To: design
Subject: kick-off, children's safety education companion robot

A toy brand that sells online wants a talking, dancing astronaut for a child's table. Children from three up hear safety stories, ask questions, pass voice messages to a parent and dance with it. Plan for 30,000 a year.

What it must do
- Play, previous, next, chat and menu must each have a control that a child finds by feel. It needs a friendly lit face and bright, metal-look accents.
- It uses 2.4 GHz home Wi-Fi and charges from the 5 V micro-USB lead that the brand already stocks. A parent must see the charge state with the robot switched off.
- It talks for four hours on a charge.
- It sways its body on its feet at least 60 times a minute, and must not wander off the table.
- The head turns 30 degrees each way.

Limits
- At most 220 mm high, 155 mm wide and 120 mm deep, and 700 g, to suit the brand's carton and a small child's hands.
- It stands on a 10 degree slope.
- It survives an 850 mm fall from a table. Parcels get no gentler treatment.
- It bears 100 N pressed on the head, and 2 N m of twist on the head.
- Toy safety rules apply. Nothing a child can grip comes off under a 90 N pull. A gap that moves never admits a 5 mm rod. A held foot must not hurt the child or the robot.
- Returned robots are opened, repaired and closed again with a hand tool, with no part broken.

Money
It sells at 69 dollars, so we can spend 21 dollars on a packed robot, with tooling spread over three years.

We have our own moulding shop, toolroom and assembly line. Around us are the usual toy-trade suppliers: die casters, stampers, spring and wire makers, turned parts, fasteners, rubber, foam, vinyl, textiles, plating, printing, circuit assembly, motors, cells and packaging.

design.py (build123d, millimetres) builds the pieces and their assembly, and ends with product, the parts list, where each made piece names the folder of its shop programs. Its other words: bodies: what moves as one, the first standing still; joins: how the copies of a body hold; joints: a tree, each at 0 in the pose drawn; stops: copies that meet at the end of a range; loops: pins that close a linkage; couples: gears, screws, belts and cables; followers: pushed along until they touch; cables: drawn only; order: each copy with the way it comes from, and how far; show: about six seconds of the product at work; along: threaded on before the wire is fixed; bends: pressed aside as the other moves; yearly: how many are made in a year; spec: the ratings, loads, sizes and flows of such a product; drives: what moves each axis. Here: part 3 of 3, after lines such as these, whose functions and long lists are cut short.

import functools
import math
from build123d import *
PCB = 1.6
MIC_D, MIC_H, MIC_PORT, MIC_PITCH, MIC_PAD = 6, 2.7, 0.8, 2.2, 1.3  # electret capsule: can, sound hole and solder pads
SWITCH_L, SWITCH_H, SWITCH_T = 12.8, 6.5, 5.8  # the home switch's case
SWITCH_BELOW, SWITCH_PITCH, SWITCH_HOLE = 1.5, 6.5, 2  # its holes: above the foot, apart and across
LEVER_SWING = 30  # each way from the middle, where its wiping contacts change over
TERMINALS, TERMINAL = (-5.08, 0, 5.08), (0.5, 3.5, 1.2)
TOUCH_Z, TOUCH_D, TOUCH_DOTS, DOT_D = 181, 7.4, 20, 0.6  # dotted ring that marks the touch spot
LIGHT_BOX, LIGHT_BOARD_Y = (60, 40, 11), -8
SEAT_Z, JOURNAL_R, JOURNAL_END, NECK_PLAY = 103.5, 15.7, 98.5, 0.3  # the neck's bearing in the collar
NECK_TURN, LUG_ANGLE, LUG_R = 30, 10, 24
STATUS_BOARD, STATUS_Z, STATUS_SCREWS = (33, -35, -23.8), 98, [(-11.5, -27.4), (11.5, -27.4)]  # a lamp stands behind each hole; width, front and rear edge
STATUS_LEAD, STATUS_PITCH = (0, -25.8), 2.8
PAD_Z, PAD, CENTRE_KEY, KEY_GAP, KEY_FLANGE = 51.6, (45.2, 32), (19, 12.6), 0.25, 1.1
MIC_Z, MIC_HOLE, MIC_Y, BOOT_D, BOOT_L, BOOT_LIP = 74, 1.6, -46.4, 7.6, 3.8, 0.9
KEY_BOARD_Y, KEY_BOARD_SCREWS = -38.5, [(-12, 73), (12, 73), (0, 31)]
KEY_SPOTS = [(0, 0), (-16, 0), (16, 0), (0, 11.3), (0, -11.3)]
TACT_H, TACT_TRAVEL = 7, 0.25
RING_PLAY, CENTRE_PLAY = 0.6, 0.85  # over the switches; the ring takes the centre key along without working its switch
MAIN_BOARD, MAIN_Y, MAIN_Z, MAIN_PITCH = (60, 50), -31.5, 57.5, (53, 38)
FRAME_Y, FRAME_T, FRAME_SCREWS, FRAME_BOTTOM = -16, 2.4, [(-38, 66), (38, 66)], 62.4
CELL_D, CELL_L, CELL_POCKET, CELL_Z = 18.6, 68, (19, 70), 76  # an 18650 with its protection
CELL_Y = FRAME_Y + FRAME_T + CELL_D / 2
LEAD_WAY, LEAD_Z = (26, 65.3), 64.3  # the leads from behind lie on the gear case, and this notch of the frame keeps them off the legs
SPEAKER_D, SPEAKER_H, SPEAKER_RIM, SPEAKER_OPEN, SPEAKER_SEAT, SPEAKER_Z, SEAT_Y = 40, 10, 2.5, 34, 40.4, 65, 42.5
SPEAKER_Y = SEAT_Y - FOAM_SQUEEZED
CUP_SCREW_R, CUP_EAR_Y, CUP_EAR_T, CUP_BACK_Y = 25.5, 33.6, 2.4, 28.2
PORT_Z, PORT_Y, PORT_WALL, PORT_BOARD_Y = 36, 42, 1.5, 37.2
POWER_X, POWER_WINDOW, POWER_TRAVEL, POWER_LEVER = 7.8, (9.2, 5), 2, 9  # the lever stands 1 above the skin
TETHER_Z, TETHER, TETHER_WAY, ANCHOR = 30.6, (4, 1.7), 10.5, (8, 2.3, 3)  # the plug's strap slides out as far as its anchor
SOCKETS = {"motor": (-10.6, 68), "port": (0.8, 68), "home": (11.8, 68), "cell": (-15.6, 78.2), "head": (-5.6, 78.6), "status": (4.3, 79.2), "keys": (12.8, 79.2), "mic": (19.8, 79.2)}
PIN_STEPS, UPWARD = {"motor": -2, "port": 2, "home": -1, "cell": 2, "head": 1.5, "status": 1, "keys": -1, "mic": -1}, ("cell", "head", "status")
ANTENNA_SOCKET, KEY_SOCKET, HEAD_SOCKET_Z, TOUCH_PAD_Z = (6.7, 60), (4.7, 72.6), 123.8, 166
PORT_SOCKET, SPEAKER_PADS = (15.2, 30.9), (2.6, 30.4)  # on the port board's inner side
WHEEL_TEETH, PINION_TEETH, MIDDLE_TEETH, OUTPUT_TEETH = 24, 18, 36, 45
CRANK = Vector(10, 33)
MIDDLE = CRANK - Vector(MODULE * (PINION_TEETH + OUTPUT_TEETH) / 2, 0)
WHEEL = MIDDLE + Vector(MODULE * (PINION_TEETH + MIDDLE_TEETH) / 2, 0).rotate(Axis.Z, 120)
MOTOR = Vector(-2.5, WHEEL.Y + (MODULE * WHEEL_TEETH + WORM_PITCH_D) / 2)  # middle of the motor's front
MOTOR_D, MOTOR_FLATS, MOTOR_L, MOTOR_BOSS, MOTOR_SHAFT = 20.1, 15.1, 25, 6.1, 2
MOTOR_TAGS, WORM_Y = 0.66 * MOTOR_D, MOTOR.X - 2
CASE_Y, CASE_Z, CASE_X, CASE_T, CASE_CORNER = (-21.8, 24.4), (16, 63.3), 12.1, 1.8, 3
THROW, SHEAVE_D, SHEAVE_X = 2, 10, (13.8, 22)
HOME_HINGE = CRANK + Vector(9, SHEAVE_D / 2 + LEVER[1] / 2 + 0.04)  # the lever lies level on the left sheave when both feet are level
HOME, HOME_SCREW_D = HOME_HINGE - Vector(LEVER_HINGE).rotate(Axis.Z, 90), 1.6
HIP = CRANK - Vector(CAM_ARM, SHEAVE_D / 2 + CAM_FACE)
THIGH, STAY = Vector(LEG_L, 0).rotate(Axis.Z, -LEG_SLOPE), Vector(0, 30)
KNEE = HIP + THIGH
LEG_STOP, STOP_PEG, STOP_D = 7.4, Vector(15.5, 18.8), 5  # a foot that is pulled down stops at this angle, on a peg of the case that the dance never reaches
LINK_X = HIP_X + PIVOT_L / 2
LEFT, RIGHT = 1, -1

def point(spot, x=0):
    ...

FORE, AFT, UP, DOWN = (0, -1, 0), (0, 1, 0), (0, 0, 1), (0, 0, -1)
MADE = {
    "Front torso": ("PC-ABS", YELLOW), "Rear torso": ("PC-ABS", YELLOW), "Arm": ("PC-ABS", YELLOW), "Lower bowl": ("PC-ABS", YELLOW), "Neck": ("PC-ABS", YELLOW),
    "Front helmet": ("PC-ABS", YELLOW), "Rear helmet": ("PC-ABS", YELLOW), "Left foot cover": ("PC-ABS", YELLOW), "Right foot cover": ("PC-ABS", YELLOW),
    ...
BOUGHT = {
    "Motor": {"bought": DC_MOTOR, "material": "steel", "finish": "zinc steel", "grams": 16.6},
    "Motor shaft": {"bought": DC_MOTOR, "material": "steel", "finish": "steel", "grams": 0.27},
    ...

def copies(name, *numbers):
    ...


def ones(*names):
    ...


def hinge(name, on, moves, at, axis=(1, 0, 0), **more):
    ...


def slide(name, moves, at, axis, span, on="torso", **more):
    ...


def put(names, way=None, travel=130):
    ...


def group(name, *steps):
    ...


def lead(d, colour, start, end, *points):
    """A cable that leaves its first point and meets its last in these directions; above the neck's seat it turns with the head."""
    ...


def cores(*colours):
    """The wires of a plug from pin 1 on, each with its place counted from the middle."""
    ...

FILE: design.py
def socket(name, k):
    x, z = SOCKETS[name]
    return (x + k * PIN_STEPS[name], MAIN_Y + PCB + 2, z + 3) if name in UPWARD else (x + k * PIN_STEPS[name], MAIN_Y + PCB + 5, z)


def over_case(name, k, x):
    """The way along the top of the gear case and under cell and frame, to a socket."""
    return (x, CASE_Y[1] - 3, LEAD_Z + 0.3), (x, CELL_Y + 16, LEAD_Z), (x, CELL_Y, LEAD_Z), (x, FRAME_Y + 4, LEAD_Z), (x, FRAME_Y - 1, LEAD_Z), socket(name, k)


LEGS = ((1, "left", LEFT), (2, "right", RIGHT))
KEYS = ("play", "previous", "next", "chat", "menu")
OUT_LEFT, OUT_RIGHT = (1, 0, 0), (-1, 0, 0)

product = {
    "name": "Children's safety education companion robot, a talking and dancing toy",
    "yearly": 30000,
    "pieces": {**{name: {"folder": name.lower().replace(" ", "_"), "material": material, "finish": finish} for name, (material, finish) in MADE.items()}, **BOUGHT},
    "bodies": {
        "torso": ["Front torso-1"],
        "head": ones("Front helmet", "Rear helmet", "Crest", "Visor rim", "Visor window", "Face surround", "Face panel", "Light box", "Head board", "Touch electrode", "Neck", "Neck retainer", "Neck friction ring")
        + copies("Ear cap", 1, 2) + copies("Face screw", 1, 2, 3, 4) + copies("Head board screw", 1, 2) + copies("Helmet screw", 1, 2, 3, 4) + copies("Neck screw", 1, 2, 3),
        "crank": ones("Output shaft", "Output gear", "Clutch dog", "Clutch spring", "Clutch washer", "Clutch clip") + copies("Eccentric", 1, 2) + copies("Eccentric clip", 1, 2),
        "middle gear": ["Middle gear-1"],
        "worm wheel": ["Worm wheel-1"],
        "rotor": ones("Motor shaft", "Worm"),
        **{f"{side} link": [f"Leg link-{n}"] for n, side, _ in LEGS},
        **{f"{side} stay": [f"Leg stay-{n}"] for n, side, _ in LEGS},
        **{f"{side} foot": [f"Shin-{n}", *copies("Leg pin", 2 * n + 3, 2 * n + 4), *ones(f"{side.title()} foot cover", f"{side.title()} sole"), *copies("Sole pad", 2 * n - 1, 2 * n),
                            *copies("Foot screw", *range(4 * n - 3, 4 * n + 1))] for n, side, _ in LEGS},
        "key ring": ["Key ring-1"],
        "centre key": ["Centre key-1"],
        **{f"{key} button": [f"Key switch button-{n}"] for n, key in enumerate(KEYS, 1)},
        "power lever": ["Power switch lever-1"],
        "home lever": ["Home switch lever-1"],
    },
    "joins": [
        ["Worm-1", "Motor shaft-1", "press"], ["Clutch dog-1", "Output shaft-1", "press"], ["Eccentric-1", "Output shaft-1", "press"], ["Eccentric-2", "Output shaft-1", "press"],
        *[[f"Bush-{n}", f"{side.title()} gear case-1", "press"] for n, side, _ in LEGS],  # each is also shut in by its flange and its eccentric
        *[[f"Gear pin-{n}", "Right gear case-1", "press"] for n in (1, 2)],  # a light fit: blind holes in both halves shut them in, and they dowel the halves
        *[[pin, f"{side.title()} gear case-1", "press"] for n, side, _ in LEGS for pin in copies("Leg pin", 2 * n - 1, 2 * n)],
        *[[pin, f"Shin-{n}", "press"] for n in (1, 2) for pin in copies("Leg pin", 2 * n + 3, 2 * n + 4)],
        *[[switch, "Key board-1", "solder"] for switch in copies("Key switch", 1, 2, 3, 4, 5)], ["Power switch-1", "Port board-1", "solder"], ["Motor capacitor-1", "Motor-1", "solder"],
        ["Microphone boot-1", "Front torso-1", "press"], ["Microphone-1", "Microphone boot-1", "press"],
        ["Port plug-1", "Rear torso-1", "press"],  # for charging it is pulled out by hand and hangs on its strap
        ["Antenna-1", "Front torso-1", "glue"], ["Touch electrode-1", "Front helmet-1", "glue"],
        *[[f"Cell pad-{n}", "Cell strap-1", "glue"] for n in (1, 2)], *[[f"Key cushion-{n}", "Key board-1", "glue"] for n in (1, 2)],
    ],
    "joints": [
        hinge("dance crank", "torso", "crank", point(CRANK)),
        hinge("middle gear", "torso", "middle gear", point(MIDDLE)),
        hinge("worm wheel", "torso", "worm wheel", point(WHEEL)),
        hinge("rotor", "torso", "rotor", point(MOTOR), FORE),
        *[hinge(f"{side} leg", "torso", f"{side} link", point(HIP, hand * LINK_X), range=[-LEG_STOP, 6.4]) for _, side, hand in LEGS],
        *[hinge(f"{side} knee", f"{side} link", f"{side} foot", point(KNEE, hand * LINK_X), range=[-6.4, LEG_STOP]) for _, side, hand in LEGS],
        *[hinge(f"{side} stay", "torso", f"{side} stay", point(HIP + STAY, hand * LINK_X), range=[-LEG_STOP, 6.4]) for _, side, hand in LEGS],
        hinge("neck", "torso", "head", (0, 0, SEAT_Z), UP, range=[-NECK_TURN, NECK_TURN], holds_by=ones("Neck friction ring", "Collar")),
        slide("key ring", "key ring", (0, KEY_BOARD_Y - TACT_H, PAD_Z), AFT, [0, RING_PLAY + TACT_TRAVEL], holds_by="hand"),
        slide("centre key", "centre key", (0, KEY_BOARD_Y - TACT_H, PAD_Z), AFT, [0, CENTRE_PLAY + TACT_TRAVEL], on="key ring", holds_by="hand"),
        *[slide(f"{key} switch", f"{key} button", (x, KEY_BOARD_Y - TACT_H, PAD_Z + z), AFT, [0, TACT_TRAVEL]) for key, (x, z) in zip(KEYS, KEY_SPOTS)],
        slide("power switch", "power lever", (POWER_X, PORT_Y, PORT_Z), OUT_RIGHT, [0, POWER_TRAVEL], holds_by=ones("Power switch lever", "Power switch")),
        hinge("home switch", "torso", "home lever", point(HOME_HINGE, CASE_X + SWITCH_T / 2), OUT_RIGHT, range=[-LEVER_SWING, LEVER_SWING]),
    ],
    "stops": [
        *[{"joint": "neck", "at": way * NECK_TURN, "between": ones("Neck retainer", "Collar")} for way in (-1, 1)],
        *[{"joint": f"{side} leg", "at": -LEG_STOP, "between": [f"Leg link-{n}", f"{side.title()} gear case-1"]} for n, side, _ in LEGS],
    ],
    "loops": [
        *[{"between": [f"{side} stay", f"{side} foot"], "at": point(KNEE + STAY, hand * LINK_X), "axis": [1, 0, 0]} for _, side, hand in LEGS],
        *[{"between": [f"{side} link", "crank"], "type": "slot", "at": point(CRANK + Vector(hand * THROW, 0), hand * LINK_X), "axis": [1, 0, 0], "along": [0, 1, 0]} for _, side, hand in LEGS],
    ],
    "couples": [
        {"follows": "middle gear", "drive": "dance crank", "ratio": -OUTPUT_TEETH / PINION_TEETH, "between": ones("Middle gear", "Output gear")},
        {"follows": "worm wheel", "drive": "middle gear", "ratio": -MIDDLE_TEETH / PINION_TEETH, "between": ones("Worm wheel", "Middle gear")},
        {"follows": "rotor", "drive": "worm wheel", "ratio": -WHEEL_TEETH, "between": ones("Worm", "Worm wheel")},
    ],
    "followers": [
        {"joint": "home switch", "between": ["Home switch lever-1", "Eccentric-1"], "toward": -1},
        *[{"joint": f"{key} switch", "between": [f"Key switch button-{n}", "Centre key-1" if n == 1 else "Key ring-1"], "toward": -1} for n, key in enumerate(KEYS, 1)],
    ],
    "bends": [[f"Key cushion-{n}", key] for n in (1, 2) for key in ones("Key ring", "Centre key")],
    # 120 to 1 at 35% efficiency: the motor's 0.7 mN m give 0.03 N m at 75 rpm, and lifting the robot takes 0.012.
    # The greased clutch rides over at 0.06; the motor stalls at 0.074 to 0.09, with the cell at 3.4 to 3.7 V and driver and fuses in its line.
    "drives": [{"joint": "dance crank", "by": ones("Motor", "Motor shaft"), "rated": 0.03, "peak": 0.06, "speed": 450}],
    # Rails: VBUS, 5 V 1.5 A from the micro-USB socket through a 1.5 A resettable fuse, feeds the charger, the two charge lamps and, by a diode, the robot:
    # the cell is then switched off from the load, so its charge ends. VSYS, 3.7 V 2 A from the protected cell through a 2 A resettable fuse and the transistor
    # that the power switch turns on, feeds motor driver and amplifier. 3.3 V 0.6 A, from a regulator behind a 4 V step-up converter so that it holds when VSYS sags,
    # feeds processor, radio, microphone stage, keys and face LEDs; the touch sensor has a 3.0 V regulator of its own.
    # There is no stop button: the power switch cuts the drive. Motor: DRV8837, 1.8 A, and a 0.5 A resettable fuse; it takes 0.3 A dancing and 1.1 A stalled.
    # Speaker: MAX98357A, by way of the port board. Microphone: MAX9814. Keys, home switch and touch: processor inputs.
    "cables": [
        *[lead(1.3, colour, (0.5, 0.6, 0.6), DOWN, (-CELL_L / 2 + 1, CELL_Y + 7 - 1.1 * k, CELL_Z + 6 + 1.1 * k), (-24 + 0.5 * k, 5.4 - k, 85 + k), (-12 + 1.4 * k, 0, 89), (-14 + 1.4 * k, FRAME_Y + 1, 90),
               (-15.5 + 2 * k, -25, 88), socket("cell", k)) for k, colour in cores("black", "white", "red")],  # cell and its thermistor, from the pack's end, with slack
        *[lead(1.1, colour, (0, 0.3, 1), FORE, (-MOTOR_TAGS * k, MOTOR.X + MOTOR_L + 2.8, MOTOR.Y), (-4 - 7 * k, 26.4, 61.5), *over_case("motor", k, -7.5 - 1.3 * k))
          for k, colour in cores("black", "red")],  # motor
        *[lead(0.8, colour, (0, 1, 0.6), FORE, (CASE_X + SWITCH_T / 2, HOME.X + SWITCH_BELOW + TERMINAL[1], HOME.Y + z), (17 - k, 27.4, 50.5 + 0.5 * k), (14.5 - k, 26.4, 58), (11 - k, 25.6, 63), *over_case("home", k, 10 - k))
          for z, (k, colour) in zip(TERMINALS, cores("black", "green", "blue"))],  # home switch
        *[lead(1.1, colour, FORE, FORE, (-3 * k, SPEAKER_Y - 6, SPEAKER_Z + 14), (-1.2 * k, CUP_BACK_Y + 2, SPEAKER_Z + 14), (-3 - 1.2 * k, CUP_BACK_Y - 1.5, SPEAKER_Z + 12), (-14 - 1.2 * k, 26.8, 66), (-18 - 1.2 * k, 26.8, 48),
               (-9, 29.5 + 1.2 * k, 39), (SPEAKER_PADS[0] - 3.4 * k, 31, 33), (SPEAKER_PADS[0] - 3.4 * k, PORT_BOARD_Y - PCB, SPEAKER_PADS[1])) for k, colour in cores("black", "red")],  # speaker, to the port board
        *[lead(1.1, colour, FORE, FORE, (PORT_SOCKET[0] - 2 * k, PORT_BOARD_Y - PCB - 5, PORT_SOCKET[1]), (18.5 - 1.4 * k, 26.5, 33), (25 - 1.2 * k, 25.5, 42), (25 - 1.2 * k, 24, 62), (21 - 1.2 * k, 22, 78), (11, 21, 85 - 1.2 * k),
               (1 + 1.2 * k, 22, 80), (0.8 + 1.2 * k, 23, 68), *over_case("port", k, 0.8 + 1.2 * k)[1:])
          for k, colour in cores("red", "black", "orange", "black", "white", "grey")],  # 5 V, power switch and speaker; the loop behind the cell lets the back stand 70 away while it is plugged in
        *[lead(0.8, colour, UP, UP, socket("head", k), (-5 + 1.2 * k, -25, 88), (-7 + k, FRAME_Y + 2, 91.5), (-9 + k, 4, 90), (-4 + k, 15, 89.5), (4 + k, 8, 91), (k, 0, 97), (k, 0, SEAT_Z - 2), (k, 1, 109), (6, 6 - k, 117),
               (12 - k, 0, 118.5), (6, -7.5 + k, 114.5), (k, LIGHT_BOARD_Y - 1.5, HEAD_SOCKET_Z - 2.5)) for k, colour in cores("red", "white", "yellow", "black")],  # head, with a loop of slack at each end
        *[lead(0.8, colour, UP, UP, socket("status", k), (5 + k, -25, 87), (9 + k, FRAME_Y + 1, 89.5), (13 + k, 2, 88.5), (19 + k, -4, 90), (12 + k, FRAME_Y - 2, 92), (STATUS_LEAD[0] + STATUS_PITCH * k, STATUS_LEAD[1], STATUS_Z))
          for k, colour in cores("red", "orange", "green", "white", "black")],  # status lamps, with slack
        lead(0.9, "yellow", AFT, FORE, (0, LIGHT_BOARD_Y + PCB, TOUCH_PAD_Z), (0, -1.5, 171), (0, -7, 177.5), (0, -22, 180), (0, -33.6, TOUCH_Z)),  # touch electrode
        *[lead(0.8, colour, UP, FORE, (KEY_SOCKET[0] - k, KEY_BOARD_Y - 1.5, KEY_SOCKET[1] + 2.5), (6 - k, -38, 83), (10 - k, -29, 86), (12.6 - k, -20.5, 83), socket("keys", k))
          for k, colour in cores("red", "white", "green", "black")],  # keys
        *[lead(0.7, colour, (0, 1, 0.5), FORE, (-MIC_PITCH * k, MIC_Y + BOOT_L, MIC_Z), (-2 * k, -40.4, 78), (2 - k, -37, 86.5), (15 - k, -29, 88), (19 - k, -20.5, 83.5), socket("mic", k))
          for k, colour in cores("red", "black")],  # microphone
        lead(1.1, "grey", AFT, (-1, 0, 0), (34.5, -35.6, 56), (33.5, -29, 57.5), (24, -24.5, 59.5), (ANTENNA_SOCKET[0], MAIN_Y + PCB + 3, ANTENNA_SOCKET[1])),  # antenna, coaxial, to the U.FL socket on the radio module
    ],
    "order": [
        group("crank", put("Output shaft-1"), put("Clutch dog-1", OUT_LEFT, 40), put("Output gear-1", OUT_LEFT, 35), put("Clutch spring-1", OUT_LEFT, 35), put("Clutch washer-1", OUT_LEFT, 25),
              put("Clutch clip-1", FORE, 15)),
        group("motor", put(ones("Motor", "Motor shaft")), put("Worm-1", FORE, 15), put("Motor capacitor-1", AFT, 10)),
        group("left case", put("Left gear case-1"), put("Bush-1", OUT_LEFT, 15)),
        # the knee pins are pressed with the shin flat on the bench
        *[group(f"{side} leg", put(f"Shin-{n}"), put([f"Leg link-{n}", f"Leg stay-{n}"], (-hand, 0, 0), 10), put(copies("Leg pin", 2 * n + 3, 2 * n + 4), (-hand, 0, 0), 25)) for n, side, hand in LEGS],
        group("drive", put("Right gear case-1"), put("Bush-2", OUT_RIGHT, 15), put(copies("Gear pin", 1, 2), OUT_LEFT, 25), put("@crank", OUT_LEFT, 40), put("Worm wheel-1", OUT_LEFT, 35),
              put("Middle gear-1", OUT_LEFT, 35), put("@motor", OUT_LEFT, 40), put("@left case", OUT_LEFT, 30), put(copies("Case screw", 1, 2, 3), OUT_LEFT, 35),
              # each clip goes on from the shaft's round side and ends with its mouth at the flat, so all its tabs grip the groove
              *[step for n, _, hand in LEGS for step in (put(f"Eccentric-{n}", (hand, 0, 0), 20), put(f"Eccentric clip-{n}", DOWN, 10))],
              put(ones("Home switch", "Home switch lever", "Home switch terminals"), OUT_LEFT, 20), put("Switch screw-1", OUT_LEFT, 20),
              *[step for n, side, hand in LEGS for step in (put(f"@{side} leg", (hand, 0, 0), 25), put(copies("Leg pin", 2 * n - 1, 2 * n), (hand, 0, 0), 25))]),
        *[group(f"{side} foot", put(f"{side.title()} sole-1"), put(copies("Sole pad", 2 * n - 1, 2 * n), UP, 10), put(f"{side.title()} foot cover-1", UP, 20),
                put(copies("Foot screw", 4 * n - 3, 4 * n - 2), DOWN, 20)) for n, side, _ in LEGS],
        group("base", put("Lower bowl-1"), put("@drive", UP, 50), put(copies("Drive screw", 1, 2, 3, 4), UP, 60),
              *[step for n, side, _ in LEGS for step in (put(f"@{side} foot", DOWN, 30), put(copies("Foot screw", 4 * n - 1, 4 * n), DOWN, 20))]),
        group("retainer", put("Neck retainer-1"), put("Neck friction ring-1", UP, 10)),
        group("collar", put("Collar-1"), put("Status board-1", DOWN, 15), put(copies("Status board screw", 1, 2), DOWN, 20)),
        group("neck", put("Neck-1"), put("@collar", DOWN, 20), put("@retainer", DOWN, 20), put(copies("Neck screw", 1, 2, 3), DOWN, 25)),
        group("head", put("Front helmet-1"), put("Touch electrode-1", AFT, 50), put("Visor rim-1", AFT, 60), put("Visor window-1", AFT, 60), put("Face surround-1", AFT, 60), put("Face panel-1", AFT, 30),
              put("Light box-1", AFT, 30), put(copies("Face screw", 1, 2, 3, 4), AFT, 40), put("Head board-1", AFT, 20), put(copies("Head board screw", 1, 2), AFT, 25),
              put("@neck", AFT, 50), put(["Crest-1", *copies("Ear cap", 1, 2)], AFT, 80), put("Rear helmet-1", AFT, 70), put(copies("Helmet screw", 1, 2, 3, 4), AFT, 80)),
        group("key board", put("Key board-1"), *[put([f"Key switch-{n}", f"Key switch button-{n}"], FORE, 10) for n in range(1, 6)], put(copies("Key cushion", 1, 2), FORE, 10)),
        group("microphone", put("Microphone boot-1"), put("Microphone-1", AFT, 8)),
        group("port board", put("Port board-1"), put(ones("Power switch", "Power switch lever"), AFT, 12)),
        group("strap", put("Cell strap-1"), put(copies("Cell pad", 1, 2), FORE, 5)),

        group("back", put("Rear torso-1"), put("Speaker gasket-1", FORE, 70), put("Speaker-1", FORE, 70), put("Speaker cup-1", FORE, 70), put(copies("Cup screw", 1, 2, 3), FORE, 70),
              {"put": ["Port plug-1"], "path": [[0, TETHER_WAY - 0.1, 0], [0, 0, PORT_Z - TETHER_Z + 0.3], [0, 20, 0]]}, put("@port board", FORE, 70), put(copies("Port board screw", 1, 2), FORE, 70)),
        put("Front torso-1"), put("Key ring-1", AFT, 60), put("Centre key-1", AFT, 60), put("@microphone", AFT, 60), put("@key board", AFT, 60), put(copies("Key board screw", 1, 2, 3), AFT, 60),
        # antenna, keys and microphone are plugged in while the main board lies open
        put("Antenna-1", AFT, 60), put("Main board-1", AFT, 50), put(copies("Main board screw", 1, 2, 3, 4), AFT, 50),
        # motor, home switch and the back's harness are plugged in above the gear case, and their leads laid on it
        put("@base", AFT, 70),
        put("Inner frame-1", AFT, 70), put(copies("Frame screw", 1, 2), AFT, 70), put("Cell-1", AFT, 60), put("@strap", AFT, 50), put(copies("Strap screw", 1, 2), AFT, 40),
        # cell, head and status lamps are plugged in from above, through the open neck, with the head 30 short of its place
        put("@head", AFT, 110),
        *[{"put": [f"Arm-{n}"], "path": [[0, 3, 0], [30 * hand, 0, 0]]} for n, _, hand in LEGS],
        # the back hangs on one plug only, which goes in last
        put("@back", AFT, 80), put(copies("Torso screw", 1, 2, 3, 4), AFT, 80),
    ],
    "show": [
        {"move": {"centre key": CENTRE_PLAY + TACT_TRAVEL}, "seconds": 0.3}, {"move": {"centre key": 0}, "light": True, "seconds": 0.3},
        {"move": {"dance crank": 360, "neck": NECK_TURN}, "seconds": 1.2, "steady": True},
        {"move": {"dance crank": 1080, "neck": -NECK_TURN}, "seconds": 2.4, "steady": True},
        {"move": {"dance crank": 1440, "neck": 0}, "seconds": 1.2, "steady": True},
    ],
    "spec": {"size": [138, None, 200], "grams": 600, "volts": 3.7, "watts": 2, "run_hours": 4, "use": "toy", "drop_mm": 850,
             "loads": [{"joint": "dance crank", "newton_metres": 0.1}, {"joint": "neck", "newton_metres": 2}, {"on": "Rear helmet-1", "newtons": 100, "way": list(DOWN)}]},
}
